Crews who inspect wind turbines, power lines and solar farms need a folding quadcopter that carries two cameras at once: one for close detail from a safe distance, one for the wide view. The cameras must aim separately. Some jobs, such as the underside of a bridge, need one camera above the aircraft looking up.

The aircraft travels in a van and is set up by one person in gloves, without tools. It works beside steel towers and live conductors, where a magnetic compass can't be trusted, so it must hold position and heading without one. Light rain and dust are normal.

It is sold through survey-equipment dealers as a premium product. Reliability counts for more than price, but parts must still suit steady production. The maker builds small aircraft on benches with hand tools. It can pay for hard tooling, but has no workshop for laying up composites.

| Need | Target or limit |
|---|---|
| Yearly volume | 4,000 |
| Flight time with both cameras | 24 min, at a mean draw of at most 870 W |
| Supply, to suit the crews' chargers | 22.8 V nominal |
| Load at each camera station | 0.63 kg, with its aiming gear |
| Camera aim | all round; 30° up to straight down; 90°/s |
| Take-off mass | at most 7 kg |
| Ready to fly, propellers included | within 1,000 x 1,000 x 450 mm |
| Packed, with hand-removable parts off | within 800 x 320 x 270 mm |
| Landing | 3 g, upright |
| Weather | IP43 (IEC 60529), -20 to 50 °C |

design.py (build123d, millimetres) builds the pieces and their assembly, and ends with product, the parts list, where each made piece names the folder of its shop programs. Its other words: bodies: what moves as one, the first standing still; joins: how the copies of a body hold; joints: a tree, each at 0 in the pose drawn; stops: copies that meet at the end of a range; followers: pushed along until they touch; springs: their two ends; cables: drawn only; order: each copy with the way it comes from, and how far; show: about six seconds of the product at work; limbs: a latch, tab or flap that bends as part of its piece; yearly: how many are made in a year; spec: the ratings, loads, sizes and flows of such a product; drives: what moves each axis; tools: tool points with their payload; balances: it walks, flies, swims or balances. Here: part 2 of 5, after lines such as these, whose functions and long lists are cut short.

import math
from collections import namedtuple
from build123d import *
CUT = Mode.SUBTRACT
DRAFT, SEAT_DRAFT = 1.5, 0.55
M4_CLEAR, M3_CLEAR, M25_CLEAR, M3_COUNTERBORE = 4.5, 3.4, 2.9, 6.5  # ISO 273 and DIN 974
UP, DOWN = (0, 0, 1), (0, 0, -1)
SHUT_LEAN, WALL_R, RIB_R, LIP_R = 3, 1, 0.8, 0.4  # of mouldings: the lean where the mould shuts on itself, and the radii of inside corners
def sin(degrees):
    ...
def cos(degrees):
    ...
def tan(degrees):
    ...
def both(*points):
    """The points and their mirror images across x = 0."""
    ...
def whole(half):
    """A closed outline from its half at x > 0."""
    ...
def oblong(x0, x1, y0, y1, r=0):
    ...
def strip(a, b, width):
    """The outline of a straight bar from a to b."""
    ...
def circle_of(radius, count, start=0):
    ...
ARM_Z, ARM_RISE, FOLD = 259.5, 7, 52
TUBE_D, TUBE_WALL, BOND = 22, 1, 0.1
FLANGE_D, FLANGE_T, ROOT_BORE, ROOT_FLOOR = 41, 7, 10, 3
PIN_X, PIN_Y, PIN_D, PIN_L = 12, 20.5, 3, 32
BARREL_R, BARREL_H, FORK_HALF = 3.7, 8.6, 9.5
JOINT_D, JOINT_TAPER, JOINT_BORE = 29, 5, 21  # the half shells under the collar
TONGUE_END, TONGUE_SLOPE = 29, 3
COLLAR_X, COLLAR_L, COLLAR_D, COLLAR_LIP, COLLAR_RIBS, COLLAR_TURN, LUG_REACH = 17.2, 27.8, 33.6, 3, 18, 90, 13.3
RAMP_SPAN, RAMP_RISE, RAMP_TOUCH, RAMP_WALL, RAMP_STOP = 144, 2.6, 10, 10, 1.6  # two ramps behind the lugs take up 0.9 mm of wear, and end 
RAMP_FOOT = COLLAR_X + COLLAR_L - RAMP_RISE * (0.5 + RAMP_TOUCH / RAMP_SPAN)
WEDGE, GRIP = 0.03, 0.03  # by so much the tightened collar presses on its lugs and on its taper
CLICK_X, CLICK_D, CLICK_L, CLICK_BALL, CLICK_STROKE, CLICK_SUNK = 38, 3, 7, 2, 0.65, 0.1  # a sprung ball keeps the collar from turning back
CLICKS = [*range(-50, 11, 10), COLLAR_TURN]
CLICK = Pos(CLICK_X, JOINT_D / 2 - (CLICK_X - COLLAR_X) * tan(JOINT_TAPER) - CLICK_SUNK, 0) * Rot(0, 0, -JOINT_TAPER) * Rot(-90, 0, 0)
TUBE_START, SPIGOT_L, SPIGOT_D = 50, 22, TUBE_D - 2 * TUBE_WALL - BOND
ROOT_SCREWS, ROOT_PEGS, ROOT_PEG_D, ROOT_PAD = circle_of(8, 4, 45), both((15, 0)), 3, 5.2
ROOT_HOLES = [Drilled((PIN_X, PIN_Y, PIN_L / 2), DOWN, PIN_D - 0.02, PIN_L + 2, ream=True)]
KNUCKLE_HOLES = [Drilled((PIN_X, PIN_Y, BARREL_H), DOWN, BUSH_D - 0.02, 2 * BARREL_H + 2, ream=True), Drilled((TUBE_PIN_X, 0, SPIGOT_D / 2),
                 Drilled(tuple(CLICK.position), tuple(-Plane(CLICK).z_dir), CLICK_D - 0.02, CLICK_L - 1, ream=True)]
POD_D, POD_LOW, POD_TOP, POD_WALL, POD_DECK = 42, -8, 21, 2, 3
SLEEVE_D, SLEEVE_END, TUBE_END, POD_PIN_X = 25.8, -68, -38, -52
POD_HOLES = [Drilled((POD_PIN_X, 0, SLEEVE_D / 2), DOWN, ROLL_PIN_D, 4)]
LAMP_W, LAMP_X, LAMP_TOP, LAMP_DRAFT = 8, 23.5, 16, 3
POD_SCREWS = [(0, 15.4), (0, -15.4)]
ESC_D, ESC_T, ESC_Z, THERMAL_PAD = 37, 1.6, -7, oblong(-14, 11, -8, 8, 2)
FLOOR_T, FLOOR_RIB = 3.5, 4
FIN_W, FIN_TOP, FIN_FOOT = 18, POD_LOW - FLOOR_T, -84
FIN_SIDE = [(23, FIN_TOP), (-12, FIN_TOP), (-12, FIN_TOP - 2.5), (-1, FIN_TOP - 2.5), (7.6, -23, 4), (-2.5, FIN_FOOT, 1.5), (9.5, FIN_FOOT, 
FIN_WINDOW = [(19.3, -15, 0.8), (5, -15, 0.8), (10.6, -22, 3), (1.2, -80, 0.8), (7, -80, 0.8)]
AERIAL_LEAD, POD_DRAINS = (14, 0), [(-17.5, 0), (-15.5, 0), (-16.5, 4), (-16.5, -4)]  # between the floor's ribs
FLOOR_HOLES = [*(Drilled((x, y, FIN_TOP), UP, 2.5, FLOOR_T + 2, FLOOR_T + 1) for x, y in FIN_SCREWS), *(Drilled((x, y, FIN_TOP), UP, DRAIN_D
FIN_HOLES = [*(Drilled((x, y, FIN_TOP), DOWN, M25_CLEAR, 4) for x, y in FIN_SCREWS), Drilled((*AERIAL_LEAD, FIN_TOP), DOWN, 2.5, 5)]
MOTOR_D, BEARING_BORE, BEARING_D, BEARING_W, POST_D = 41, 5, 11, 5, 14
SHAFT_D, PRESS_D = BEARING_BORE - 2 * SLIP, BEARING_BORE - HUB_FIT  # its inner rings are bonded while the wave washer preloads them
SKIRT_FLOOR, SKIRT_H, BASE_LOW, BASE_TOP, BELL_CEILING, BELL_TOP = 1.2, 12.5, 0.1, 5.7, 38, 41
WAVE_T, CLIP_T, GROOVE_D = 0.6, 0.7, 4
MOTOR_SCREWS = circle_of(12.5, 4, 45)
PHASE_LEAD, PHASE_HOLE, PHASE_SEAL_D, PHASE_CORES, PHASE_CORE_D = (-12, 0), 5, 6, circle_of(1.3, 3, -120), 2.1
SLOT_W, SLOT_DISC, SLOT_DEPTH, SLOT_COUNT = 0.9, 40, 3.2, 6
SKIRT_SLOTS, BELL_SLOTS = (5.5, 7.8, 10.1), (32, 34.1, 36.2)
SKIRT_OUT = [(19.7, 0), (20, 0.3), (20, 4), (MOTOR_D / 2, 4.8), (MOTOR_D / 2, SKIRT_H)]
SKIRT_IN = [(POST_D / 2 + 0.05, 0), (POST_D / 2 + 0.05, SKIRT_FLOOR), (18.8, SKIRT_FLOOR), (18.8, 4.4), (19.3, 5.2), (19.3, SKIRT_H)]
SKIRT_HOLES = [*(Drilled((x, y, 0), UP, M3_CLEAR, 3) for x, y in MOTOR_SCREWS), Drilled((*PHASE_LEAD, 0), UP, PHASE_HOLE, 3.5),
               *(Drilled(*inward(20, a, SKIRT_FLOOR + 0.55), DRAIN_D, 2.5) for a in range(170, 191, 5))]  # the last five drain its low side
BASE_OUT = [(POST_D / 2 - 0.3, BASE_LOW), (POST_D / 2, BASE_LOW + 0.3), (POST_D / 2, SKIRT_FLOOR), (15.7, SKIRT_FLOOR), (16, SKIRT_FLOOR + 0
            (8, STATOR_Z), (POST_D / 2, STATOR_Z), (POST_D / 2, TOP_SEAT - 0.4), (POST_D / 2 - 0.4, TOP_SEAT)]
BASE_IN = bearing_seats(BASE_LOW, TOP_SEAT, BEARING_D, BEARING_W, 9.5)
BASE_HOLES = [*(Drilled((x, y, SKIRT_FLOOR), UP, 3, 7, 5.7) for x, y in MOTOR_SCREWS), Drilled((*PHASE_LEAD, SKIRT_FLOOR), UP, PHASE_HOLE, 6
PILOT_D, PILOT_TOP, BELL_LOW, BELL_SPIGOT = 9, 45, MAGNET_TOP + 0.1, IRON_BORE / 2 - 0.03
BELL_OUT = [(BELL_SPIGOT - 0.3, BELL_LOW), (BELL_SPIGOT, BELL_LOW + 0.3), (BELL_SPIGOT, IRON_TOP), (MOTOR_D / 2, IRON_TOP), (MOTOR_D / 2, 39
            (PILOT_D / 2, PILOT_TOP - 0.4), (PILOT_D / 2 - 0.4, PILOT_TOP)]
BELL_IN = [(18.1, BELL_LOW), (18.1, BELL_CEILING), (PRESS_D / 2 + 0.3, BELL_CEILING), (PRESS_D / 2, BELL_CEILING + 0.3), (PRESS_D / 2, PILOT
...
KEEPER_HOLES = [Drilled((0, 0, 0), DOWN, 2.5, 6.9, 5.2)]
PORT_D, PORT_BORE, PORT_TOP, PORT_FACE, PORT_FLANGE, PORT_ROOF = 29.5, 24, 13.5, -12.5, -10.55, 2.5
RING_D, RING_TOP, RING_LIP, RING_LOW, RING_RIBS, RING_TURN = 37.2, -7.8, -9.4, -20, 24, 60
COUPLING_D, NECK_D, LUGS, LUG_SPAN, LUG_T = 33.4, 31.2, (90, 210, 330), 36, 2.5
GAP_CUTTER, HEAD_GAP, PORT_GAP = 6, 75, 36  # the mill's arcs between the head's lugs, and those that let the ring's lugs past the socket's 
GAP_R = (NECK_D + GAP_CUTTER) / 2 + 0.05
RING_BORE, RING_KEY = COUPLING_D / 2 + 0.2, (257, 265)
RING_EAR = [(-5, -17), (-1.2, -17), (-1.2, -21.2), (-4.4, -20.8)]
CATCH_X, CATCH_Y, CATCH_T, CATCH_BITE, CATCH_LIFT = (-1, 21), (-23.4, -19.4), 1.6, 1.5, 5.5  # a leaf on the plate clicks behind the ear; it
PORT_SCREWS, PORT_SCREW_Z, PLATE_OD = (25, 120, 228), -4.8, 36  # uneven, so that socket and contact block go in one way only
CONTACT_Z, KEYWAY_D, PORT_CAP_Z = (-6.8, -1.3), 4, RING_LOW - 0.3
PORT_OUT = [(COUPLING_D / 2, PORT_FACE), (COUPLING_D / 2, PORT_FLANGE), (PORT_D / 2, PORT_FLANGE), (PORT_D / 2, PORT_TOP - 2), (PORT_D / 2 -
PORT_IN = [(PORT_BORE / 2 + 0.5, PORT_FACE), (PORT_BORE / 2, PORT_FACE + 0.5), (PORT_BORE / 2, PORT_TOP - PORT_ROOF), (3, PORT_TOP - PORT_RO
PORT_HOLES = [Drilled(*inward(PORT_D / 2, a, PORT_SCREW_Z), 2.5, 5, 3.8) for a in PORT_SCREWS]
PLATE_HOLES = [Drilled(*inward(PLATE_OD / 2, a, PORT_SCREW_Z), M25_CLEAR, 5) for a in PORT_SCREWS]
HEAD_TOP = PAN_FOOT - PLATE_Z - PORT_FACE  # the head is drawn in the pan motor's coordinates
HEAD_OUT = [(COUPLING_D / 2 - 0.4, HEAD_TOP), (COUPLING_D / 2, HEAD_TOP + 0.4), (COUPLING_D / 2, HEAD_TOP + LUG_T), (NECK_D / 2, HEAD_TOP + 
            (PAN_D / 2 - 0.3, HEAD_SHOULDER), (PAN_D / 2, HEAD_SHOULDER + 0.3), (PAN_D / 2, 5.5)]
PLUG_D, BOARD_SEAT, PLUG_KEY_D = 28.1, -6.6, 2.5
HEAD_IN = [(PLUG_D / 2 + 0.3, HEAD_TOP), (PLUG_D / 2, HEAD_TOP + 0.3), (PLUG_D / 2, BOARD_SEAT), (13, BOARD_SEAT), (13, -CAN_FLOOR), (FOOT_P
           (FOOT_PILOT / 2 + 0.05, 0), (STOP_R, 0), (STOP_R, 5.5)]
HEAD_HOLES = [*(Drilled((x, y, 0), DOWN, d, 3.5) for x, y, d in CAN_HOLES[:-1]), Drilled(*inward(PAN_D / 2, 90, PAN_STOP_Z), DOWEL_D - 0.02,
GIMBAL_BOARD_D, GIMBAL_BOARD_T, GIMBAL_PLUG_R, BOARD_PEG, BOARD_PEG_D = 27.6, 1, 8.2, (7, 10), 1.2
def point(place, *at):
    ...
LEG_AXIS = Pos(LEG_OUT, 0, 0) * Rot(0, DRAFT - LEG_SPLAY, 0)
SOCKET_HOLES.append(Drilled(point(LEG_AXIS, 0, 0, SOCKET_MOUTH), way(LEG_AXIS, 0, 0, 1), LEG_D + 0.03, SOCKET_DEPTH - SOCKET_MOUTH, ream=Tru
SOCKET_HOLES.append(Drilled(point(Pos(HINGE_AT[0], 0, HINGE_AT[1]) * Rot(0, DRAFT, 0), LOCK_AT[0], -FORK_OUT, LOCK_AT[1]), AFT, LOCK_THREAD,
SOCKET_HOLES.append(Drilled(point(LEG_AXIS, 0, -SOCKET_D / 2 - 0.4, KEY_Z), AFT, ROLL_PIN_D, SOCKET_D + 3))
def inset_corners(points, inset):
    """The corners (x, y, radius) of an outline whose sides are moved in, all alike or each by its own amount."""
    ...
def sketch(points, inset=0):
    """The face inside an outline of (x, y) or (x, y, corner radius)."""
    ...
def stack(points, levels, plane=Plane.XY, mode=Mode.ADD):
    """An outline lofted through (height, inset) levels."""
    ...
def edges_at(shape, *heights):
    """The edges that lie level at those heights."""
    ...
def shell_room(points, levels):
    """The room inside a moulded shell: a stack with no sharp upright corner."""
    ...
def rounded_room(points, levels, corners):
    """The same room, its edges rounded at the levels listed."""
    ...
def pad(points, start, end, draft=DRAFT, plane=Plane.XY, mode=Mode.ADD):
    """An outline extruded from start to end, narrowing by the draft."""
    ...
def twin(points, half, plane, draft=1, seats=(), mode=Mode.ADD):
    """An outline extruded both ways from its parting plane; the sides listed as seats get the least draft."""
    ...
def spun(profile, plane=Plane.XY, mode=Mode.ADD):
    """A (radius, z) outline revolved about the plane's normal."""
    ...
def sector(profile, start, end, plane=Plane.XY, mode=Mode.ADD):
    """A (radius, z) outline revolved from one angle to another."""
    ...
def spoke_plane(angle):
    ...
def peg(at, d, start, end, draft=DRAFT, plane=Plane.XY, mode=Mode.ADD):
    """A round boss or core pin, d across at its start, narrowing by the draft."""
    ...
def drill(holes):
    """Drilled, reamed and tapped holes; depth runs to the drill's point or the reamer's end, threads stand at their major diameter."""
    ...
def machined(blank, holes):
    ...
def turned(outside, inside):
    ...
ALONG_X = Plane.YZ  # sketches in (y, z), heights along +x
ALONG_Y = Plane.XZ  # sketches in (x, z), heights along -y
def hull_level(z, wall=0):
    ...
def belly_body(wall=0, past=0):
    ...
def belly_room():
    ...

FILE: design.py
def make_belly_cover():
    with BuildPart() as belly:
        add(belly_body())
        stack(HULL, [hull_level(z, FRAME_WALL + LIP_PLAY) for z in (FRAME_LOW, FRAME_LOW + RIM_H)])
        fillet(belly.faces().filter_by_position(Axis.Z, FRAME_LOW - 0.01, FRAME_LOW + 0.01)[0].inner_wires()[0].edges(), LIP_R)
        add(belly_room(), mode=CUT)
        for at in BELLY_SCREWS:
            peg(at, 10, BELLY_LOW + 1, FRAME_LOW, 2)
        for at in CARRIER_SCREWS + STAY_SCREWS:
            peg(at, 7, BELLY_LOW + 1, FRAME_LOW, 2)
        pad(oblong(-0.65, 0.65, *RAIL_Y, 0.6), BELLY_LOW + 1, BELLY_LOW + COVER_WALL + RAIL_BOSS - 0.2, 2)
        for at in RAIL_SCREWS:
            peg(at, 9, BELLY_LOW + 1, BELLY_LOW + COVER_WALL + RAIL_BOSS, 3)
        for x, y in LATCH_AT:  # the latches' guides
            pad(inset_corners(LATCH, -1.9), BELLY_LOW + 1, FRAME_LOW, 1, Plane((x, y, 0)))
        floor = belly.faces().filter_by_position(Axis.Z, BELLY_LOW + COVER_WALL - 0.01, BELLY_LOW + COVER_WALL + 0.01).sort_by(SortBy.AREA)[-1]
        fillet(floor.inner_wires().edges(), RIB_R)
        for x, y in LATCH_AT:
            pad(inset_corners(LATCH, -0.2), FRAME_LOW + 0.1, BELLY_LOW - 0.1, SEAT_DRAFT, Plane((x, y, 0)), CUT)
        for at in BELLY_SCREWS:
            spun([(0, BELLY_LOW - 1), (3.4, BELLY_LOW - 1), (3.25, FRAME_LOW - 2, LIP_R), (0, FRAME_LOW - 2)], Plane((*at, 0)), CUT)
        for at in BELLY_SCREWS + CARRIER_SCREWS + STAY_SCREWS + RAIL_SCREWS + CONTACT_SCREWS:
            peg(at, M3_CLEAR + 0.2, BELLY_LOW - 1, FRAME_LOW + 1, 0.6, mode=CUT)
        for at in BELLY_LEADS:
            peg(at, BELLY_LEAD_D + 0.1, BELLY_LOW - 1, BELLY_LOW + 3, 1, mode=CUT)
        pad(oblong(-PACK_SLOT[0] / 2, PACK_SLOT[0] / 2, -PACK_SLOT[1] / 2, PACK_SLOT[1] / 2, 2), BELLY_LOW - 0.1, BELLY_LOW + 3, 1, Plane((*PACK_LEAD, 0)), CUT)
        for y in DRAINS_Y:
            pad(oblong(-4, 4, y - 0.52, y + 0.52), BELLY_LOW - 0.1, BELLY_LOW + COVER_WALL + 0.1, 1, mode=CUT)
    return belly.part


GRILLE_FACE = oblong(-GRILLE_W / 2, GRILLE_W / 2, GRILLE_LOW, GRILLE_TOP, 3)


def grille_slot(x):
    return oblong(x - 2.9, x + 2.9, GRILLE_LOW + 2.6, GRILLE_TOP - 2.6, 2)


def grille_well(x, y):
    """The well of a screw; the mould shuts along its open, leaning side."""
    deep = GRILLE_OUT - 3.5
    stack(oblong(x - 4.1, x + 4.1, y - 3.2, GRILLE_TOP - 1, 1), [(deep, 0), (0, [deep * tan(lean) for lean in (SHUT_LEAN + 1, 1, 1, 1)])])


def make_grille():
    with BuildPart() as grille:
        stack(GRILLE_FACE, [(0, 0), (GRILLE_OUT - 3, 0.3), (GRILLE_OUT, [2.5, 1.2, 3, 1.2])])
        stack(GRILLE_FACE, [(-1, 1.7), (GRILLE_OUT - 3.6, 2)], mode=CUT)
        for at in GRILLE_SCREWS:
            grille_well(*at)
        for k in range(GRILLE_SLOTS):
            pad(grille_slot((k - (GRILLE_SLOTS - 1) / 2) * GRILLE_PITCH), GRILLE_OUT + 0.1, GRILLE_TAB, 1, mode=CUT)
        for at in GRILLE_SCREWS:
            peg(at, M25_CLEAR, GRILLE_TAB + 0.1, -0.1, 2, mode=CUT)
    return grille.part


DUCT = whole([(DUCT_W / 2, DUCT_LOW, 0.5), (DUCT_W / 2, DECK_LOW - 3, 0.5), (DUCT_FLANGE, DECK_LOW - 3, 0.5), (DUCT_FLANGE, DECK_LOW, 0.5)])
DUCT_WAYS = [oblong(x - (DUCT_W - 4 * DUCT_WALL) / 6, x + (DUCT_W - 4 * DUCT_WALL) / 6, DUCT_LOW + 3, DECK_LOW - DUCT_WALL, 0.8)
             for x in (-(DUCT_W - DUCT_WALL) / 3, 0, (DUCT_W - DUCT_WALL) / 3)]


def make_heat_sink():
    """Cools the computer under it. The boot, the sink and the air duct keep the fan's wet air from the boards"""
    with BuildPart() as duct:
        pad(DUCT, -DUCT_Y[1], -DUCT_Y[0], 0, ALONG_Y)
        for passage in DUCT_WAYS:
            pad(passage, -DUCT_Y[1], -DUCT_Y[0], 0, ALONG_Y, CUT)
        drill(DUCT_HOLES)
    return duct.part


BOOT = oblong(-DUCT_W / 2, DUCT_W / 2, ARM_Z - FAN_S / 2, DECK_LOW - 0.2, 1)
BOOT_ROOMS = (oblong(-13.6, 13.6, ARM_Z - 13.6, ARM_Z + 13.6, 7), oblong(DUCT_WALL - DUCT_W / 2, DUCT_W / 2 - DUCT_WALL, DUCT_LOW + 2, DECK_LOW - 1.8, 1))
BOOT_WALL, BOOT_SQUEEZE = 1.5, 0.5


def make_fan_boot():
    """Leads the fan's air up into the heat sink"""
    back = -DUCT_Y[0]
    with BuildPart() as boot:
        pad(BOOT, back, back + 7, 2, ALONG_Y)
        pad(oblong(-FAN_S, FAN_S, -FAN_S, FAN_S), BOOT_SQUEEZE - FRAME_WALL - FAN_T, 0, 0, Plane(NOSE), CUT)
        pad(BOOT_ROOMS[0], back + 7, back + BOOT_WALL, 2, ALONG_Y, CUT)
        pad(BOOT_ROOMS[1], back - 0.1, back + BOOT_WALL + 0.5, 2, ALONG_Y, CUT)
    return boot.part


def tail_wall(z):
    return TAIL_Y - FRAME_WALL - (z - ARM_Z) * tan(DRAFT) - 0.05


def trough(wall=0):
    """The air duct's body, or the room so far inside it, running on past both ends."""
    def section(y, floor, width=DUCT_W):
        low, top = ((width / 2 - wall - (DECK_LOW - z) * tan(SHUT_LEAN), z) for z in (floor + wall, DECK_LOW + 1))
        return ALONG_Y.offset(-y - wall / 4) * sketch(whole([(*low, RIB_R + DUCT_WALL - wall), top]))

    wide = [section(y, DUCT_LOW, TROUGH_W) for y in (DUCT_Y[1] - 30, TROUGH_NECK)]
    return loft([*wide, *(section(*at) for at in SUMP), section(TAIL_Y + 30, SUMP[-1][1])], ruled=True, mode=Mode.PRIVATE)


def make_air_duct():
    """A trough from the heat sink to the tail vent, closed by the deck and sealed all round with silicone"""
    low = SUMP[-1][1] - 1
    with BuildPart() as duct:
        add(trough())
        add(trough(DUCT_WALL), mode=CUT)
        pad([(DUCT_Y[1], DECK_LOW), (DUCT_Y[1] + 0.36, low), (tail_wall(low), low), (tail_wall(DECK_LOW), DECK_LOW)], -DUCT_W, DUCT_W, 0, ALONG_X, Mode.INTERSECT)
    return duct.part


def carrier_levels(wall=0, past=0):
    ledge = (BELLY_LOW - LEDGE_Z) * tan(0.7)
    return [(BELLY_LOW + past, wall), (LEDGE_Z + wall, wall + ledge), (LEDGE_Z - 0.6 + wall, wall + CHIN_IN + ledge),
            (CHIN_Z + 6 + wall * 0.4, wall + CHIN_IN + ledge + 0.5), (CHIN_Z + wall, wall * 0.5 + CHIN_IN + ledge + 7)]


def carrier_body(wall=0, past=0):
    return stack(CARRIER_PLAN, carrier_levels(wall, past), mode=Mode.PRIVATE)


CARRIER_MOUTH = [*CARRIER_SLANT, (70, CARRIER_SLANT[-1][1]), (70, BELLY_LOW + 2), (CARRIER_SLANT[0][0], BELLY_LOW + 2)]


def chin_pockets():
    """The rooms between the ribs in the carrier's chin."""
    (ledge, inset), *lower = carrier_levels(CARRIER_WALL)[2:]
    with BuildPart(mode=Mode.PRIVATE) as pockets:
        shell_room(CARRIER_PLAN, [(ledge + 1, inset - 0.03), *lower])
        ribs = [pad(strip(a, b, RUNNER_W), CHIN_Z, ledge + 2, SEAT_DRAFT, mode=Mode.PRIVATE) for a, b in [*RUNNERS, both((RUNNER_X, RUNNER_Y))]]
        add(ribs, mode=CUT)
        roots = [edge for edge in pockets.edges(Select.NEW) if edge.center().Z < ledge]
        fillet([*roots, *edges_at(pockets.part, *(z for z, _ in lower))], WALL_R)
    return pockets.part


def make_battery_carrier():
    front = CARRIER_PLAN[0][1]
    with BuildPart() as runners:
        for a, b in RUNNERS:
            pad(strip(a, b, RUNNER_W), CHIN_Z, PACK_Z[0], SEAT_DRAFT)
        add(carrier_body(CARRIER_WALL / 2), mode=Mode.INTERSECT)
        split(bisect_by=Plane.XY.offset(LEDGE_Z + 1))
    with BuildPart() as carrier:
        add(carrier_body())
        fillet(edges_at(carrier.part, carrier_levels()[2][0]), WALL_R)
        loft([Pos(0, 0, z) * sketch([(-half - 2, front + 1.5), (half + 2, front + 1.5), (half, front - out), (-half, front - out)])
              for z, half, out in ((BELLY_LOW, 23, 1.5), (LEDGE_Z + 4, 22, 0.4), (LEDGE_Z + 1, 20, -1.2))], ruled=True)  # the raised front panel
        fillet([edge for edge in carrier.edges(Select.NEW) if edge.length > 50], RIB_R)
        chin = front + CHIN_IN + (BELLY_LOW - LEDGE_Z) * tan(0.7)
        loft([Pos(0, 0, z) * sketch([(-22, chin + 1.5), (22, chin + 1.5), (21, chin - out), (-21, chin - out)])
              for z, out in ((LEDGE_Z, 1), (CHIN_Z + 17, 0.9), (CHIN_Z + 15.5, 0.3), (CHIN_Z + 9, 0.2), (CHIN_Z + 7.5, -1))], ruled=True)  # the ridges across the chin
        for side in (1, -1):
            pad([(side * x, y, r) for x, y, r in oblong(38, 53, -26, 9, 3)], BELLY_LOW, BELLY_LOW - EAR_T, 3)
            fillet([edge for edge in carrier.edges(Select.NEW) if edge.center().Z < BELLY_LOW - 1], RIB_R)
        add(rounded_room(CARRIER_PLAN, carrier_levels(CARRIER_WALL, 1)[:3], (1,)), mode=CUT)
        add(chin_pockets(), mode=CUT)
        pad(CARRIER_MOUTH, -45, 45, 0, ALONG_X, CUT)
        add(runners.part)
        for at in CARRIER_SCREWS:
            peg(at, M3_CLEAR + 0.2, BELLY_LOW - EAR_T - 1, BELLY_LOW + 1, 1, mode=CUT)
        for x, y, d in DOWN_EYES:
            peg((x, y), d + 0.5, CHIN_Z - 1, CHIN_Z + 3, 2, mode=CUT)
    return carrier.part


RAIL = whole([(RAIL_WING[0], RAIL_WING[1], 0.5), (RAIL_WING[0], RAIL_WING[2], 0.5), (RAIL_W / 2, RAIL_WING[2]), (RAIL_W / 2, BELLY_LOW, 0.5)])


def make_battery_rail():
    end, low, high = RAIL_Y[1], RAIL_WING[1], BELLY_LOW - RAIL_WING[1]
    with BuildPart() as rail:
        pad(RAIL, -end, -RAIL_Y[0], 0, ALONG_Y)
        pad([(end, low), (end, BELLY_LOW), (end - high * tan(RAIL_LEAD), BELLY_LOW)], -10, 10, 0, ALONG_X, CUT)
        drill(RAIL_HOLES)
    return rail.part


def make_battery_latch():
    """The pack lifts it by its ramp, and it drops when the pack is home"""
    with BuildPart() as latch:
        pad(LATCH, LATCH_GUIDE, -LATCH_OUT, SEAT_DRAFT)
        pad(inset_corners(LATCH, [0, -1.6, 0, -1.6]), LATCH_GUIDE, LATCH_GUIDE + LATCH_EAR, 2)
        pad([(1.2 - LATCH_L / 2, -LATCH_OUT), (LATCH_L / 2, -LATCH_OUT), (LATCH_L / 2, 0)], -LATCH_W, LATCH_W, 0, ALONG_X, CUT)
        peg((0, 0), LATCH_SPRING_D + 0.5, LATCH_GUIDE + LATCH_EAR + 0.1, LATCH_FLOOR, 0.8, mode=CUT)
    return latch.part


# ---- Sensor bar and gimbal mounts
def bracket_blank():
    pad_y = [point(NOSE, 0, BRACKET_SCREW[1] + rise, out)[1:] for rise, out in ((7, 0), (-7, 0), (-7, BRACKET_PAD), (7, BRACKET_PAD))]
    rear, front = BEAM_Y + 3.3, BEAM_Y - 3.3
    side = [(NOSE_Y - 1, 252), (-148, 247, 4), (rear, 237, 4), (rear, BEAM_TOP), (front, BEAM_TOP), (front, BAR_SCREW_Z - 3.3, 1), (BAR_BACK, BAR_SCREW_Z - 3.3),
            (BAR_BACK, BAR_SCREW_Z + 3.3), (front, BAR_SCREW_Z + 3.3, 2), (front, 240, 6), (-151, 253, 6), (NOSE_Y - 1, 259)]
    middle = ALONG_X.offset(BRACKET_X)
    with BuildPart() as bracket:
        twin(side, BRACKET_W / 2, middle, 2, seats=(3, 6))
        stack(pad_y, [(x, [abs(x) * tan(lean) for lean in (SEAT_DRAFT, 2) * 2]) for x in (0.2 - BRACKET_W / 2, 0, 10)], middle)
        for s in (1, -1):  # the pad's rim
            rim = [point(NOSE, 0, BRACKET_SCREW[1] + s * rise, out)[1:] for rise, out in ((6.6, 2), (4.8, 2), (4.8, BRACKET_PAD + 1), (6.6, BRACKET_PAD + 1))]
            pad(rim, 0, 9.8, 0.8, middle)
    return bracket.part


def make_left_bracket():
    return machined(bracket_blank(), BRACKET_HOLES)


def make_right_bracket():
    with BuildPart() as bracket:
        add(mirror(make_left_bracket(), Plane.YZ, mode=Mode.PRIVATE))
    return bracket.part


def make_sensor_bar():
    back = -BAR_BACK
    with BuildPart() as bar:
        pad(oblong(-STEREO_X, STEREO_X, BAR_LOW, BAR_TOP, 1), back, back + 7, 2, ALONG_Y)
        pad(whole([(41, BAR_TOP - 1), (38, 214), (41, 219.5), (21, 219.5), (16, 223)]), back, back + 2.5, 3, ALONG_Y)
        for s in (1, -1):
            rail = [(18.5, 221.5), (21.5, 218.8), (47, 218.8), (52, 213), (54, 214), (48, 221), (22.4, 221), (19.8, 223.2)]
            pad([(s * x, z) for x, z in rail], back, back + 9, 2, ALONG_Y)
            eye = Plane(ALONG_Y.location * Pos(s * STEREO_X, STEREO_Z))
            spun([(0, back), (STEREO_D / 2, back), (STEREO_D / 2 - 0.4, -STEREO_FRONT - 1), (STEREO_D / 2 - 1.2, -STEREO_FRONT), (0, -STEREO_FRONT)], eye)
            peg((0, 0), EYE_D + 0.6, -STEREO_FRONT, back + 2, 1, eye, CUT)
            peg((0, 0), 5, back - 1, back + 3, 2, eye, CUT)
        pad(oblong(-45, 45, BAR_LOW + 2.2, BAR_TOP - 2.2, 1.5), back - 1, back + 4.8, 3, ALONG_Y, CUT)
        for at, d in [*((at, M3_CLEAR) for at in both((BRACKET_X, BAR_SCREW_Z))), *((at, M25_CLEAR) for at in PILOT_SCREWS), ((0, 215), 5)]:
            peg(at, d + 0.2, back - 0.5, back + 3, 2, ALONG_Y, CUT)
    return bar.part


def damper_eyes(places, face, toward):
    """Eyes whose face lies at that height, with a well for the damper's head on the other side."""
    for at in places:
        peg(at, EYE_OD, face, face + toward * EYE_T, 3)
        peg(at, 11, face + toward * 8, face + toward * EYE_T, 3, mode=CUT)
        peg(at, EYE_ID + 0.2, face - toward * 0.5, face + toward * (EYE_T + 0.5), 2, mode=CUT)


def make_gimbal_beam():
    screws = [*STAY_SCREWS, *both((BRACKET_X, BEAM_Y))]
    with BuildPart() as beam:
        for s in (1, -1):
            outer, inner, rear = ((s * (PORT_X + x), PORT_Y + y) for x, y in DAMPERS)
            stay = (s * STAY_SCREWS[0][0], STAY_SCREWS[0][1])
            for a, b in ((outer, rear), (rear, stay), (stay, inner)):
                pad(strip(a, b, 5), BEAM_LOW, BEAM_TOP - 0.5, 3)
        pad(strip(*both((PORT_X + DAMPERS[0][0], BEAM_Y)), 6), BEAM_LOW, BEAM_TOP, 3)
        pad(strip(*STAY_SCREWS, 6), BEAM_LOW, BEAM_TOP, 3)
        for at in screws:
            peg(at, 8.4, BEAM_LOW, BEAM_TOP, 3)
        damper_eyes(both(*((PORT_X + x, PORT_Y + y) for x, y in DAMPERS)), BEAM_LOW, 1)
        for at in screws:
            peg(at, M3_CLEAR + 0.3, BEAM_LOW - 0.5, BEAM_TOP + 0.5, mode=CUT)
    return beam.part


def make_upper_mount():
    eyes, face = [(x, UPPER_Y + y) for x, y in DAMPERS], UPPER_Z - DAMPER_H
    with BuildPart() as mount:
        for a, b in zip(eyes, eyes[1:] + eyes[:1]):
            pad(strip(a, b, 4), face, MOUNT_LOW + 0.5, 2)
        for at in MOUNT_SCREWS:
            peg(at, 10, face, MOUNT_LOW, 2)
            peg(at, 6.6, face + 1, MOUNT_LOW + 2.5, 2, mode=CUT)
            peg(at, M3_CLEAR + 0.2, face, MOUNT_LOW - 1, 1, mode=CUT)
        damper_eyes(eyes, face, -1)
    return mount.part


def catch():
    """The leaf with its tooth and button, on a post between the front bar and a spoke."""
    (tip, root), (front, back), low, tooth = CATCH_X, CATCH_Y, -PLATE_RING, RING_TOP - CATCH_BITE
    pad(strip((root + 2, DAMPERS[0][1]), (root + 2, -10.7), 3.6), 0, -2.2, 2)
    stack(oblong(root, root + 4.4, front - 0.4, back + 0.4), [(0, 0), (low, [0.1, 0.1, 0.1, -0.1])])
    pad(oblong(tip, root + 1, front, back), low + CATCH_T, low, 1)
    stack(oblong(tip + 0.03, tip + 7, front + 0.03, back - 0.03), [(low, 0), (tooth, [0.03, 4.5, 0.03, 0.03])])
    pad(oblong(tip + 0.1, tip + 9, front + 0.1, front + 1.8, 0.5), low, tooth - 4, 1)


def plate_blank():
    with BuildPart() as plate:
        peg((0, 0), PLATE_OD + 0.15, 0, -PLATE_RING, 1)
        for a, b in zip(DAMPERS, DAMPERS[1:] + DAMPERS[:1]):
            pad(strip(a, b, 3.6), 0, -2.4, 2)
        for x, y in DAMPERS:  # spokes that deepen toward the ring
            spoke = Plane((0, 0, 0), (x, y, 0), UP)
            length = math.hypot(x, y)
            loft([spoke * (ALONG_X.offset(r) * sketch([(-1.6, 0), (1.6, 0), (1.6 - deep * tan(2), -deep), (deep * tan(2) - 1.6, -deep)]))
                  for r, deep in ((PORT_D / 2, PLATE_RING - 0.3), (length - 5, EYE_T))], ruled=True)
        for s in (1, -1):  # guards beside the ring
            pad(oblong(s * 17, s * 22, -2.2, 2.2, 0.6), 0, 0.4 - PLATE_RING, 1)
            pad(oblong(s * 19.6, s * 21.8, -1.9, 1.9, 0.6), 1 - PLATE_RING, RING_TOP - 4, 1)
        catch()
        peg((0, 0), PORT_D + 0.4, -PLATE_RING - 0.5, 0.5, 0.6, mode=CUT)
        sector(oblong(RING_BORE - 0.2, PLATE_OD / 2 + 1, -PLATE_RING - 0.1, RING_TOP + 1.6), RING_KEY[0], RING_KEY[1] + RING_TURN, mode=CUT)  # its ends stop the ring
        damper_eyes(DAMPERS, 0, -1)
    return plate.part


def make_damper_plate():
    return machined(plate_blank(), PLATE_HOLES)


def make_beam_stay():
    with BuildPart() as stay:
        pad(STAY, -STAY_L / 2, STAY_L / 2, 0, ALONG_Y)
        pad(STAY_WINDOW, -STAY_L / 2, STAY_L / 2, 0, ALONG_Y, CUT)
        drill(STAY_HOLES)
    return stay.part

def lug_gaps(span, face):
    with BuildSketch(Plane.XY.offset(face), mode=Mode.PRIVATE) as gaps:
        for a in LUGS:
            SlotArc(Edge.make_circle(GAP_R, start_angle=a + RING_TURN - span / 2, end_angle=a + RING_TURN + span / 2), GAP_CUTTER)
    extrude(gaps.sketch, LUG_T + 0.5, dir=UP, mode=CUT)


def make_gimbal_socket():
    with BuildPart() as socket:
        spun(PORT_OUT + PORT_IN[::-1])
        lug_gaps(PORT_GAP, PORT_FACE)
        peg((0, PORT_BORE / 2), KEYWAY_D, PORT_FACE, CONTACT_Z[0], 0, mode=CUT)
        drill(PORT_HOLES)
    return socket.part


def keeper_blank():
    """z = 0 faces the damper."""
    with BuildPart() as keeper:
        peg((0, 0), KEEPER_D, 0, -1.2, 5)
        peg((0, 0), STUD_D + 0.6, -1, -1.2 - STUD_H, 2)
    return keeper.part


def make_damper_keeper():
    return machined(keeper_blank(), KEEPER_HOLES)


def lug_window(angle):
    """The room of a leaning finger of the die: it passes a gap in the lip, and forms the lug's seat and the ramp that leads in."""
    seat, top, spread = PORT_FACE - LUG_T, RING_TOP + 0.1, tan(LUG_SPAN / 2 + 3)
    with BuildPart(mode=Mode.PRIVATE) as window:
        pad([(x, s * x * spread) for x, s in ((13, -1), (19, -1), (19, 1), (13, 1))], seat - 1, top, -SHUT_LEAN, spoke_plane(angle))
        pad([(-6.6, seat - 1), (-2.8, seat), (9, seat), (9, seat - 2), (-6.6, seat - 2)], 12, 20, 0, Plane(Rot(0, 0, angle) * ALONG_X.location), CUT)
        spun([(0, seat - 1), (RING_BORE + 0.06, seat - 1), (RING_BORE + 0.15, top), (0, top)], mode=Mode.INTERSECT)
    return window.part


def make_lock_ring():
    r, seat, neck = RING_D / 2, PORT_FACE - LUG_T, NECK_D / 2 + 0.2
    with BuildPart() as ring:
        spun([(PORT_D / 2 + 0.15, RING_TOP), (r, RING_TOP), (r - 0.15, RING_LOW), (RING_BORE + 0.4, RING_LOW), (RING_BORE + 0.12, RING_LOW + 0.4), (RING_BORE, RING_LIP), (PORT_D / 2 + 0.2, RING_LIP)])
        for k in range(RING_RIBS):
            pad(oblong(r - 0.8, r + 0.55, -1.1, 1.1, 0.4), RING_TOP, RING_LOW + 1.2, 0.8, spoke_plane(360 * (k + 0.5) / RING_RIBS))
        pad(RING_EAR, RING_TOP, RING_TOP - 3, 2)
        sector(oblong(RING_BORE + 0.1, r - 0.1, RING_TOP - 0.1, RING_TOP + 1.3), *RING_KEY)
        for a in LUGS:
            sector([(neck, seat), (RING_BORE + 0.5, seat), (RING_BORE + 0.5, seat - LUG_T), (neck + 0.1, seat - LUG_T)], a - LUG_SPAN / 2 - 2, a + LUG_SPAN / 2 + 2)
        add([lug_window(a) for a in LUGS], mode=CUT)
    return ring.part


def make_port_cap():
    """A soft plug that closes the empty upper socket."""
    r, neck, top = PORT_BORE / 2, NECK_D / 2 - 0.3, PORT_CAP_Z
    with BuildPart() as cap:
        spun([(0, top - 2.5), (RING_D / 2 - 0.6, top - 2.5, 1), (RING_D / 2 - 0.3, top), (neck, top), (neck - 0.2, PORT_FACE), (r + 0.15, PORT_FACE), (r + 0.05, PORT_FACE + 4),
              (r - 1.8, PORT_FACE + 4), (r - 2.2, top), (0, top)])
    return cap.part


# ---- Arms
def joint_radius(x):
    return JOINT_D / 2 - (x - COLLAR_X) * tan(JOINT_TAPER)


def split_side(gap, toward, mode):
    """All that lies on one side of the slanted split between the tongue and the knuckle."""
    drop = (TONGUE_END - PIN_X) * tan(TONGUE_SLOPE)
    start, end = (PIN_X - 0.2, TONGUE_END + 1) if toward > 0 else (PIN_X - 1, TONGUE_END + 0.2)
    edge = [(x, gap - drop * (x - PIN_X) / (TONGUE_END - PIN_X)) for x in (start, end)]
    return pad([*edge, (end, toward * 16), (start, toward * 16)], -16, 16, 0, mode=mode)


def root_casting():
    inner = FORK_HALF
    with BuildPart() as root:
        spun([(0, 0), (FLANGE_D / 2, 0), (FLANGE_D / 2 - 0.2, 2.5, 1), (16, 5.5), (joint_radius(5.5), 5.5), (joint_radius(TONGUE_END), TONGUE_END - 0.6),
              (joint_radius(TONGUE_END) - 0.6, TONGUE_END), (0, TONGUE_END)], ALONG_X)
        split_side(0, 1, CUT)
        peg((0, 0), JOINT_BORE + 0.8, TONGUE_END + 1, ROOT_FLOOR, 0.6, ALONG_X, CUT)
        pad(oblong(PIN_Y - 5.5, PIN_Y + 5, -PIN_L / 2 - 0.4, PIN_L / 2 + 0.4, 2), 0, FLANGE_T, 2, ALONG_X)
        for s in (1, -1):  # the fork
            lug = [(FLANGE_T - 1, PIN_Y - BARREL_R - 0.3), (PIN_X + BARREL_R, PIN_Y - BARREL_R, BARREL_R - 0.1), (PIN_X + BARREL_R, PIN_Y + BARREL_R, BARREL_R - 0.1),
                   (FLANGE_T - 1, PIN_Y + BARREL_R + 0.3)]
            pad(lug, s * (inner - 0.1), s * PIN_L / 2, 0)
            pad([(FLANGE_T, s * PIN_L / 2), (PIN_X + 5, s * (PIN_L / 2 - 0.6)), (PIN_X + 5, s * PIN_L), (FLANGE_T, s * PIN_L)], -PIN_Y - 5, -PIN_Y + 4.5, 0, ALONG_Y, CUT)
        gap = [(x, inner + (x - PIN_X) * tan(SEAT_DRAFT)) for x in (FLANGE_T, PIN_X + 5)]
        pad([*gap, *((x, -z) for x, z in gap[::-1])], -PIN_Y - 5, -PIN_Y + 4.5, 0, ALONG_Y, CUT)
        spun([(0, -0.1), (ARM_LEAD_D / 2 + 0.7, -0.1), (ARM_LEAD_D / 2 + 0.65, 0.7), (ROOT_BORE / 2, 0.7), (ROOT_BORE / 2 - 0.1, ROOT_FLOOR + 0.1), (0, ROOT_FLOOR + 0.1)], ALONG_X, CUT)
        for at in ROOT_SCREWS:
            peg(at, M25_CLEAR - 0.1, ROOT_FLOOR + 0.1, -0.1, 1, ALONG_X, CUT)
        for y, z in ROOT_PEGS:
            spun([(0, 0.1), (ROOT_PEG_D / 2, 0.1), (ROOT_PEG_D / 2 - 0.03, -1.6), (ROOT_PEG_D / 2 - 0.4, -2), (0, -2)], Plane(ALONG_X.location * Pos(y, z)))
    return root.part


def make_arm_root():
    return machined(root_casting(), ROOT_HOLES)


def knuckle_casting():
    shoulder, lugs, tip = COLLAR_X + COLLAR_L - COLLAR_LIP - 1, COLLAR_X + COLLAR_L - WEDGE, TUBE_START + SPIGOT_L
    heel = math.degrees(math.acos((FLANGE_T - PIN_X + 0.03) / 6.2)) - FOLD
    ear = [(PIN_X + 0.5, 9), (PIN_X + BARREL_R, 9), (PIN_X + BARREL_R, PIN_Y + 2, 2), (PIN_X + 6.2 * cos(heel), PIN_Y + 6.2 * sin(heel)),
           (PIN_X - BARREL_R, PIN_Y + 0.5, 3), (PIN_X - BARREL_R + 0.4, PIN_Y - BARREL_R, 3), (PIN_X + 0.5, PIN_Y - BARREL_R - 0.6)]
    with BuildPart() as knuckle:
        spun([(0, PIN_X + 0.2), (joint_radius(PIN_X), PIN_X + 0.2), (joint_radius(shoulder), shoulder - 0.3), (TUBE_D / 2, shoulder), (TUBE_D / 2, TUBE_START),
              (SPIGOT_D / 2, TUBE_START), (SPIGOT_D / 2, tip - 0.6), (SPIGOT_D / 2 - 0.6, tip), (0, tip)], ALONG_X)
        twin(ear, BARREL_H, Plane.XY, 1.5)
        for s in (1, -1):  # bayonet lugs
            pad(oblong(lugs, lugs + 3, -2.5, 2.5, 0.6), s * 10, s * LUG_REACH, 1)
        split_side(0.04, -1, CUT)
        spun([(0, PIN_X), (JOINT_BORE / 2 + 0.2, PIN_X), (JOINT_BORE / 2 - 0.4, shoulder - 6, 2), (8.3, shoulder - 2.5, 2), (7.5, tip + 0.1), (0, tip + 0.1)], ALONG_X, CUT)
    return knuckle.part


def make_arm_knuckle():
    return machined(knuckle_casting(), KNUCKLE_HOLES)


def make_lock_collar():
    """Slides over both half shells, and turns behind the knuckle's lugs, click by click, until its ramps have drawn it tight on their taper."""
    lip, top, r, bore = COLLAR_X + COLLAR_L - COLLAR_LIP, RAMP_FOOT + RAMP_RISE, COLLAR_D / 2, TUBE_D / 2 + 0.1
    with BuildPart() as collar:
        spun([(joint_radius(COLLAR_X) + 0.5, COLLAR_X), (r + 0.9, COLLAR_X), (r + 0.87, COLLAR_X + 2), (r, COLLAR_X + 2.6), (r - 0.3, lip - 1, 1.2), (r - 1.3, lip + 0.2),
              (r - 1.4, top + 0.05, 0.4), (LUG_REACH + 0.6, top + 0.05), (LUG_REACH + 0.5, RAMP_FOOT - 0.1), (bore, RAMP_FOOT - 0.1), (bore + 0.03, lip),
              (joint_radius(lip) - GRIP, lip), (joint_radius(COLLAR_X + 0.6) - GRIP, COLLAR_X + 0.6)], ALONG_X)
        for k in range(COLLAR_RIBS):
            pad(oblong(r - 1.5, r + 0.7, -1.6, 1.6, 0.5), COLLAR_X + 1, lip - 5, 0.8, Plane(Rot(360 * k / COLLAR_RIBS, 0, 0) * ALONG_X.location))
        for side in (0, 180):
            steps = [(side + RAMP_SPAN * (k / 8 - 0.5), RAMP_FOOT + RAMP_RISE * k / 8) for k in range(9)]
            loft([Rot(angle, 0, 0) * (ALONG_Y * sketch([(lip + 1, bore + 0.08), (x, bore + 0.12), (x, LUG_REACH + 1), (lip + 1, LUG_REACH + 1)])) for angle, x in steps])
            wall = [(bore + 0.15, top - 0.6), (LUG_REACH + 1.4, top - 0.6), (LUG_REACH + 1.3, top + RAMP_STOP), (bore + 0.2, top + RAMP_STOP)]
            sector(wall, side + 90 + RAMP_SPAN / 2 - RAMP_WALL, side + 90 + RAMP_SPAN / 2 - 0.5, ALONG_X)
            for turn in CLICKS:
                peg((CLICK.position.Y + CLICK_STROKE - CLICK_BALL / 2 - 0.05, 0), CLICK_BALL + 0.3, COLLAR_X + 8, CLICK_X + 2, 0.6, Plane(Rot(side - turn, 0, 0) * ALONG_X.location), CUT)
        pad(oblong(-3.05, 3.05, -LUG_REACH - 0.55, LUG_REACH + 0.55), COLLAR_X, RAMP_FOOT - 0.05, 0.55, Plane(Rot(-COLLAR_TURN, 0, 0) * ALONG_X.location), CUT)
    return collar.part


LAMP = oblong(POD_D / 2 - 4.6, LAMP_X + 2, -LAMP_W / 2, LAMP_W / 2)


def pod_throat():
    """The way from the tube into the pod, over the rim that the floor closes."""
    with BuildPart(mode=Mode.PRIVATE) as throat:
        peg((0, 0), TUBE_D - 1.6, -POD_D / 2 - 3, -13, 1, ALONG_X)
        pad(oblong(-12, 12, POD_LOW + 1.8, 12), -POD_D / 2 - 3, -13, 1, ALONG_X, Mode.INTERSECT)
    return throat.part


def pod_blank():
    r, half = POD_D / 2, SLEEVE_D / 2
    with BuildPart() as pod:
        spun([(0, SLEEVE_END), (half - 0.4, SLEEVE_END), (half, SLEEVE_END + 0.6), (half + 0.1, -12), (0, -12)], ALONG_X)
        loft([Pos(0, 0, z) * sketch(oblong(x, -12, -w, w, 1.5)) for z, x, w in
              ((0, -46, half + 0.5), (-9, -45.7, half + 0.2), (-15, -44, half - 4.5))], ruled=True)  # the square keel
        loft([Pos(0, 0, z) * sketch(oblong(x, -12, -w, w, 1.5)) for z, x, w in ((0, -46, half + 0.5), (7, -24, half - 2))], ruled=True)
        loft([Pos(0, 0, z) * sketch(oblong(x, -40, -w, w, 1)) for z, x, w in ((-7, SLEEVE_END + 0.1, 9.5), (-13.4, SLEEVE_END + 0.4, 6), (-16, -58, 4))], ruled=True)
        pad(oblong(-r - 0.3, 0, -r, r), POD_LOW, -20, 0, mode=CUT)
        spun([(0, POD_LOW), (r - 0.2, POD_LOW), (r, 0), (r - 0.5, POD_TOP, 1), (0, POD_TOP)])
        stack(oblong(r - 4, LAMP_X, -6.5, 6.5, 2), [(POD_LOW, 0.2), (0, 0), (POD_TOP - 4, 0.5), (POD_TOP - 1.5, 1.8)])
        peg((0, 0), POD_D - 2 * POD_WALL, POD_LOW - 1, POD_TOP - POD_DECK, 1, mode=CUT)
        for x, y in POD_SCREWS:
            peg((x, y), 5.6, POD_TOP - POD_DECK + 0.5, ESC_Z + ESC_T, 0.7)
            pad(strip((x, y * 1.12), (x, y * 1.27), 2.4), POD_TOP - POD_DECK + 0.5, ESC_Z + ESC_T + 0.5, 0.7)
            peg((x, y), 1.75, ESC_Z + ESC_T, ESC_Z + ESC_T + 8, 0.5, mode=CUT)
        pad(LAMP, POD_LOW - 0.1, LAMP_TOP, LAMP_DRAFT, mode=CUT)
        peg((0, 0), 14.6, POD_TOP - POD_DECK + 0.5, POD_TOP - POD_DECK - 1, 3)
        peg((0, 0), 12, POD_TOP + 0.1, POD_TOP + SHAFT_LOW - 0.6, 3, mode=CUT)  # the shaft's end turns in a closed well
        for at, d in [*((at, M3_CLEAR) for at in MOTOR_SCREWS), (PHASE_LEAD, PHASE_SEAL_D - 0.1)]:
            peg(at, d + 0.2, POD_TOP + 0.5, POD_TOP - POD_DECK - 0.5, mode=CUT)
        peg((0, 0), TUBE_D + BOND + 0.6, SLEEVE_END, TUBE_END, 0.55, ALONG_X, CUT)
        peg((0, 0), TUBE_D - 0.8, TUBE_END - 1, -r - 2.2, 1, ALONG_X, CUT)
        add(pod_throat(), mode=CUT)
    return pod.part


def make_motor_pod():
    return machined(pod_blank(), POD_HOLES)


def make_lamp_lens():
    side = inset_corners(LAMP, 0.1)[2][1]
    narrow = side - (LAMP_TOP - POD_LOW) * tan(LAMP_DRAFT)
    with BuildPart() as lens:
        pad([(-side, POD_LOW), (side, POD_LOW), (narrow, LAMP_TOP - 0.1), (-narrow, LAMP_TOP - 0.1)], LAMP_X - 0.5, LAMP_X - 3, 1, ALONG_X)
    return lens.part


def floor_casting():
    """Closes the pod and cools the speed controller."""
    r = POD_D / 2 - 0.2
    with BuildPart() as floor:
        spun([(0, POD_LOW), (r, POD_LOW), (r - 0.1, POD_LOW - 1.5), (r - 1.5, FIN_TOP), (0, FIN_TOP)])
        pad(oblong(r - 6, LAMP_X - 0.2, -6.3, 6.3, 2), POD_LOW, FIN_TOP, 3)
        for y in (-11.5, 11.5):
            pad(oblong(-13, 13, y - 1, y + 1, 0.8), FIN_TOP + 0.5, FIN_TOP - FLOOR_RIB, 3)
        for y in (-6, -2, 2, 6):
            pad(oblong(-18, -13, y - 1, y + 1, 0.8), FIN_TOP + 0.5, FIN_TOP - FLOOR_RIB, 3)
        for at in POD_SCREWS:
            peg(at, 5, POD_LOW - 0.5, ESC_Z, 3)
            peg(at, 2.7, FIN_TOP - 0.5, ESC_Z + 0.5, mode=CUT)
        peg(AERIAL_LEAD, 2.8, FIN_TOP - 0.5, POD_LOW + 0.5, mode=CUT)
    return floor.part


def make_pod_floor():
    return machined(floor_casting(), FLOOR_HOLES)


def fin_blank():
    with BuildPart() as fin:
        twin(FIN_SIDE, FIN_W / 2, ALONG_Y, 1, seats=(0, 2))
        twin(FIN_WINDOW, FIN_W / 2 + 0.1, ALONG_Y, -1, mode=CUT)
    return fin.part


def make_antenna_fin():
    return machined(fin_blank(), FIN_HOLES)


# ---- Motors and propellers
def cooling_slots(heights):
    reach = MOTOR_D / 2 - SLOT_DEPTH + SLOT_DISC / 2
    with Locations(*((x, y, z + SLOT_W / 2) for z in heights for x, y in circle_of(reach, SLOT_COUNT))):
        Cylinder(SLOT_DISC / 2, SLOT_W, mode=CUT)


def make_motor_skirt():
    with BuildPart() as skirt:
        spun(SKIRT_OUT + SKIRT_IN[::-1])
        cooling_slots(SKIRT_SLOTS)
        drill(SKIRT_HOLES)
    return skirt.part


def make_motor_base():
    return machined(turned(BASE_OUT, BASE_IN), BASE_HOLES)


def make_motor_bell():
    with BuildPart() as bell:
        spun(BELL_OUT + BELL_IN[::-1])
        cooling_slots(BELL_SLOTS)
        drill(BELL_HOLES)
    return bell.part


def make_motor_shaft():
    """Its DIN 6799 clip bears on the lower bearing; its top is the propeller's pilot."""
    r, head, (low, top) = SHAFT_D / 2, BEARING_BORE / 2, SHAFT_CHAMFERS
    with BuildPart() as shaft:
        spun([(0, SHAFT_LOW), (r - low, SHAFT_LOW), (r, SHAFT_LOW + low), (r, BELL_CEILING), (head, BELL_CEILING), (head, SHAFT_TOP - top), (head - top, SHAFT_TOP), (0, SHAFT_TOP)])
        spun(oblong(GROOVE_D / 2, SHAFT_D, BASE_LOW - CLIP_T - 0.05, BASE_LOW), mode=CUT)
    return shaft.part


HOOK_PLANES = [spoke_plane(360 * k / HOOKS) for k in range(HOOKS)]


def make_anticlockwise_adapter():
    lean = (WEB_TOP - BELL_TOP) * tan(SEAT_DRAFT)
    with BuildPart() as adapter:
        peg((0, 0), HUB_D - 2 * HUB_WALL - 0.8, BELL_TOP, ADAPTER_TOP, 2)
        peg((0, 0), SPRING_D - 2 * SPRING_WIRE + 0.08, ADAPTER_TOP - 0.1, PILOT_TOP, 0.5)  # the spring's end coil grips it
        for plane in HOOK_PLANES:
            pad(HOOK_NOTCH, BELL_TOP - 0.1, ADAPTER_TOP + 0.1, SHUT_LEAN, plane, CUT)
            stack(oblong(HOOK_IN, HOOK_OUT, -HOOK_W / 2, HOOK_W / 2, 0.5), [(BELL_TOP, [-lean, lean, -lean, -lean]), (WEB_TOP, 0)], plane)
            pad(HOOK_HEAD, WEB_TOP, WEB_TOP + HOOK_T, 2, plane)
        spun([(0, BELL_TOP), (PILOT_D / 2 + 0.4, BELL_TOP), (PILOT_D / 2 + 0.08, BELL_TOP + 0.4), (PILOT_D / 2 + 0.03, PILOT_TOP + 0.1), (0, PILOT_TOP + 0.1)], mode=CUT)
        for at in ADAPTER_SCREWS:
            peg(at, M25_CLEAR, BELL_TOP - 0.5, ADAPTER_TOP + 0.5, 1, mode=CUT)
    return adapter.part


def mirrored(piece):
    with BuildPart() as other:
        add(mirror(piece, Plane.XZ, mode=Mode.PRIVATE))
    return other.part


def make_clockwise_adapter():
    return mirrored(make_anticlockwise_adapter())


def blade_section(radius, ahead, behind, thick, share):
    """A cambered section that leads toward +y."""
    slope, edge = share * PROP_PITCH / (2 * math.pi * radius), BLADE_EDGE / 2
    crest = ahead - 0.45 * (ahead + behind)
    camber = 0.03 * (ahead + behind) * share

    def spot(y, rise):
        return Vector(radius, y, BLADE_Z + slope * y + rise)

    return Face(Wire([Edge.make_line(spot(ahead, -edge), spot(ahead, edge)), Edge.make_spline([spot(ahead, edge), spot(crest, camber + thick / 2), spot(-behind, edge)]),
                      Edge.make_line(spot(-behind, edge), spot(-behind, -edge)), Edge.make_spline([spot(-behind, -edge), spot(crest, camber - thick / 2), spot(ahead, -edge)])]))


def blade():
    return loft([blade_section(*row) for row in BLADE], mode=Mode.PRIVATE)


def propeller_blank():
    r, pocket, side = HUB_D / 2, HUB_D / 2 - HUB_WALL - 1, HOOK_W / 2 + 0.1
    with BuildPart() as prop:
        spun([(0, HUB_LOW), (r - 0.15, HUB_LOW), (r, BLADE_Z), (r - 0.1, HUB_TOP - 2), (r - 1.4, HUB_TOP), (0, HUB_TOP)])
        with PolarLocations(0, 2):
            add(blade())
        peg((0, 0), HUB_D - 2 * HUB_WALL, HUB_LOW - 0.1, WEB_LOW, mode=CUT)
        peg((0, 0), 2 * pocket, HUB_TOP + 0.1, WEB_TOP, 1, mode=CUT)
        spun([(0, BOSS_LOW), (BOSS_D / 2 - 0.1, BOSS_LOW), (BOSS_D / 2, WEB_LOW), (BOSS_D / 2, WEB_TOP), (BOSS_D / 2 - 0.1, HUB_TOP), (0, HUB_TOP)])
        for plane in HOOK_PLANES:  # each hook comes up through a keyhole, drives against a wall, and is held behind a square ridge by the spring
            sector(oblong(HOOK_IN - 0.4, HOOK_OUT + 0.6, WEB_LOW - 0.1, WEB_TOP + 0.1), -HOOK_TURN, 0, plane, CUT)
            pad(oblong(HOOK_IN - 0.4, HOOK_OUT + 0.4, -side, side + 0.05, 0.4), WEB_LOW - 0.1, WEB_TOP + 0.1, 1, plane, CUT)
            pad(inset_corners(HOOK_HEAD, -0.35), WEB_LOW - 0.1, WEB_TOP + 0.1, 1, Plane(plane.location * Rot(0, 0, -HOOK_TURN)), CUT)
            pad(oblong(3, pocket + 0.2, side + 0.05, side + 2), WEB_TOP - 0.1, WEB_TOP + HOOK_T, 1, plane)
            pad(oblong(HOOK_OUT + 0.5, pocket + 0.2, -side - 1.7, -side), WEB_TOP - 0.1, WEB_TOP + RIDGE_H, 2, plane)
        spun([(0, BOSS_LOW - 0.1), (3.2, BOSS_LOW - 0.1), (2.25, BOSS_LOW + 0.9), (2.15, HUB_TOP + 0.1), (0, HUB_TOP + 0.1)], mode=CUT)
    return prop.part


def make_anticlockwise_propeller():
    return machined(propeller_blank(), HUB_HOLES)


def make_clockwise_propeller():
    return mirrored(make_anticlockwise_propeller())


# ---- Legs and outriggers
def socket_pocket():
    with BuildPart(mode=Mode.PRIVATE) as pocket:
        pad(oblong(-10.3, 10.3, -13.8, 12.6, 2), -30, -5, 2, Plane(LEG_AXIS * ALONG_X.location))
        peg((0, 0), LEG_D + 5.5, -40, 30, 0, Plane(LEG_AXIS), CUT)
    return pocket.part


def socket_casting():
    """Drawn from the die square to the leg."""
    leg, r = Plane(LEG_AXIS), SOCKET_D / 2
    outside, gap = ([(x, s * (y + lean * (x - HINGE_AT[0]) * tan(0.6))) for x, s in ((0, 1), (0, -1), (30, -1), (30, 1))] for y, lean in ((FORK_OUT, -1), (FORK_IN, 1)))
    above = [(0, SOCKET_TOP), (60, SOCKET_TOP - 60 * tan(DRAFT)), (60, 60), (0, 60)]
    with BuildPart() as slot:
        pad(gap, 0, 40, 0)
        pad(above, -30, 30, 0, ALONG_Y, Mode.INTERSECT)
    with BuildPart() as fork:  # for the outrigger
        pad([(0, 6), (HINGE_AT[0] - 6, 12.6), (HINGE_AT[0] + 4.5, HINGE_AT[1] - 4, 4), (HINGE_AT[0] + 4.5, HINGE_AT[1] + 4.3, 4), (0, HINGE_AT[1] + 5.3)], -30, 30, 0, ALONG_Y)
        pad(outside, 0, 40, 0, mode=Mode.INTERSECT)
        add(slot.part, mode=CUT)
    with BuildPart() as socket:
        peg((0, 0), SOCKET_D, SOCKET_MOUTH - 10, 30, 0, leg)
        pad(oblong(-r - 0.8, r + 0.8, -40, 40), -35, 0, DRAFT - 0.2, Plane(LEG_AXIS * ALONG_X.location))
        stack(oblong(-EAR_Y - 0.2, EAR_Y + 0.2, -16, 2.5, 1), [(28, 0), (CLAMP_AT[0] + 2.5, 0.25), (CLAMP_AT[0] + 5, [8.5, 0.4, 3.5, 0.4])], ALONG_X)
        pad(oblong(-40, 40, -40, 40), SOCKET_MOUTH, -50, 0, leg, CUT)
        pad([(0, -40), *above[:3], (-40, 60), (-40, -40)], -30, 30, 0, ALONG_Y, CUT)
        stack(oblong(-SOCKET_HALF, SOCKET_HALF, -20, SOCKET_TOP - 0.5, 4), [(0, 0), (SOCKET_PLATE, [0.15, 0.04] * 2)], ALONG_X)
        add(fork.part)
        add(socket_pocket(), mode=CUT)
        spun([(0, SOCKET_MOUTH - 0.1), (LEG_D / 2 + 0.6, SOCKET_MOUTH - 0.1), (LEG_D / 2 - 0.3, SOCKET_MOUTH + 1.2), (LEG_D / 2 - 0.7, SOCKET_DEPTH - 0.5),
              (0, SOCKET_DEPTH + 5)], leg, CUT)
        pad(oblong(-0.8, 0.8, -30, 4), 0, 30, -1.5, Plane(LEG_AXIS * ALONG_X.location), CUT)  # the clamp's slit
    return socket.part


def make_leg_socket():
    return machined(socket_casting(), [*SOCKET_HOLES, HINGE_COUNTERBORE])


def make_leg_lever():
    """Turns the socket's clamp bolt by its head."""
    hexagon, floor = circle_of((CLAMP_AF / 2 + 0.08) / cos(30), 6), LEVER_HEX - LEVER_T / 2
    with BuildPart() as lever:
        twin(LEVER, LEVER_T / 2, ALONG_Y, 2)
        twin(LEVER_WINDOW, LEVER_T / 2 + 0.1, ALONG_Y, -3, mode=CUT)
        pad(hexagon, -LEVER_T / 2 - 0.1, floor, 0.8, ALONG_Y, CUT)
        peg((0, 0), M4_CLEAR, LEVER_T / 2 + 0.1, floor - 0.1, 2, ALONG_Y, CUT)
    return lever.part


def tee_blank():
    with BuildPart() as tee:
        spun([(0, -TEE_L / 2), (SKID_D / 2 + 1.6, -TEE_L / 2), (SKID_D / 2 + 2, -TEE_L / 2 + 1), (SKID_D / 2 + 2, TEE_L / 2 - 1), (SKID_D / 2 + 1.6, TEE_L / 2), (0, TEE_L / 2)], ALONG_Y)
        spun([(0, 0), (LEG_D / 2, 0), (LEG_D / 2 + 2, 12), (LEG_D / 2 + 2, TEE_H - 1), (LEG_D / 2 + 1.6, TEE_H), (0, TEE_H)])
        spun([(0, -TEE_L / 2), (SKID_D / 2 + 0.2, -TEE_L / 2), (SKID_D / 2 + 0.04, 0), (SKID_D / 2 + 0.2, TEE_L / 2), (0, TEE_L / 2)], ALONG_Y, CUT)
        peg((0, 0), LEG_D + BOND + 0.6, TEE_H, TEE_SEAT, 0.55, mode=CUT)
    return tee.part


def make_skid_tee():
    return machined(tee_blank(), TEE_HOLES)


def make_skid_bumper():
    """z = 0 is the end of the skid."""
    r, low = BUMPER_D / 2, BUMPER_END - BUMPER_L
    with BuildPart() as bumper:
        spun([(0, BUMPER_END - 1.2), (7, BUMPER_END - 1.2), (7.6, BUMPER_END), (10.6, BUMPER_END, 1), (r - 0.2, BUMPER_END - 6, 6), (r, low / 2 + BUMPER_END / 2),
              (r - 0.2, low + 6, 6), (11, low, 1), (SKID_D / 2 + 0.3, low), (SKID_D / 2 - 0.05, low + 1), (SKID_D / 2 - 0.15, 0), (0, 0)])
    return bumper.part

def rigger_blank():
    half = RIGGER_W / 2
    with BuildPart() as rigger:
        twin(RIGGER, half, ALONG_Y, 0.8, seats=(0, 8, 10))
        for sleeve in RIGGER_SLEEVES:
            twin(sleeve, half + 0.4, ALONG_Y, 0.8)
        for s in (1, -1):
            pad(RIGGER_POCKET, s * (half + 0.1), s * 1.3, 1, ALONG_Y, CUT)
            peg(LOCK_AT, LOCK_D - 0.1, s * (half + 0.1), 0, SEAT_DRAFT, ALONG_Y, CUT)
        spun([(0, -half), (1.68, -half), (1.55, 0), (1.68, half), (0, half)], ALONG_Y, CUT)
    return rigger.part


def make_outrigger():
    return machined(rigger_blank(), RIGGER_HOLES)


def make_antenna_tray():
    half_l, half_w = 33, 21
    box = oblong(-half_l, half_l, -half_w, half_w, 3)
    with BuildPart() as tray:
        stack(box, [(0, 0), (-TRAY_BOSS + 1, 0.3)])
        stack(box, [(-TRAY_BOSS, 1.8), (-TRAY_T, 2.1)], mode=CUT)
        peg((0, 0), ANTENNA_D + 1, 0, -TRAY_T, 3)
        spun([(GUARD_D / 2 - 3, 0), (GUARD_D / 2, 0), (GUARD_D / 2 - 0.06, -3, 1), (GUARD_D / 2 - 2.8, -3, 1)])
        for a, b in zip(circle_of(ANTENNA_D / 2 - 2, 8, 22.5), circle_of(GUARD_D / 2 - 1.5, 8, 22.5)):
            pad(strip(a, b, 3), 0, -TRAY_T + 0.2, 3)
        for x in (-22, 10):
            pad(strip((x, -20), (x, 20), 1.5), -TRAY_T + 0.5, -7, 1)
        for at in PAD_SCREWS:
            peg(at, 7.2, -TRAY_T + 0.5, -TRAY_BOSS, 1)
        rib_ends = tray.edges().filter_by_position(Axis.Z, -TRAY_T - 3, -TRAY_T - 2)
        fillet(rib_ends + [edge for edge in edges_at(tray.part, -TRAY_T) if abs(edge.center().Y) < half_w], RIB_R)
        for at, d in [*((at, M3_CLEAR) for at in PAD_SCREWS + TRAY_SCREWS), ((0, 0), 10)]:
            peg(at, d + 0.2, 0.5, -TRAY_BOSS - 0.5, 0.6, mode=CUT)
    return tray.part


# ---- Gimbals
def make_gimbal_head():
    with BuildPart() as head:
        spun(HEAD_OUT + HEAD_IN[::-1])
        lug_gaps(HEAD_GAP, HEAD_TOP)
        peg((0, PLUG_D / 2), PLUG_KEY_D, HEAD_TOP, BOARD_SEAT - GIMBAL_BOARD_T, 0, mode=CUT)
        drill(HEAD_HOLES)
    return head.part
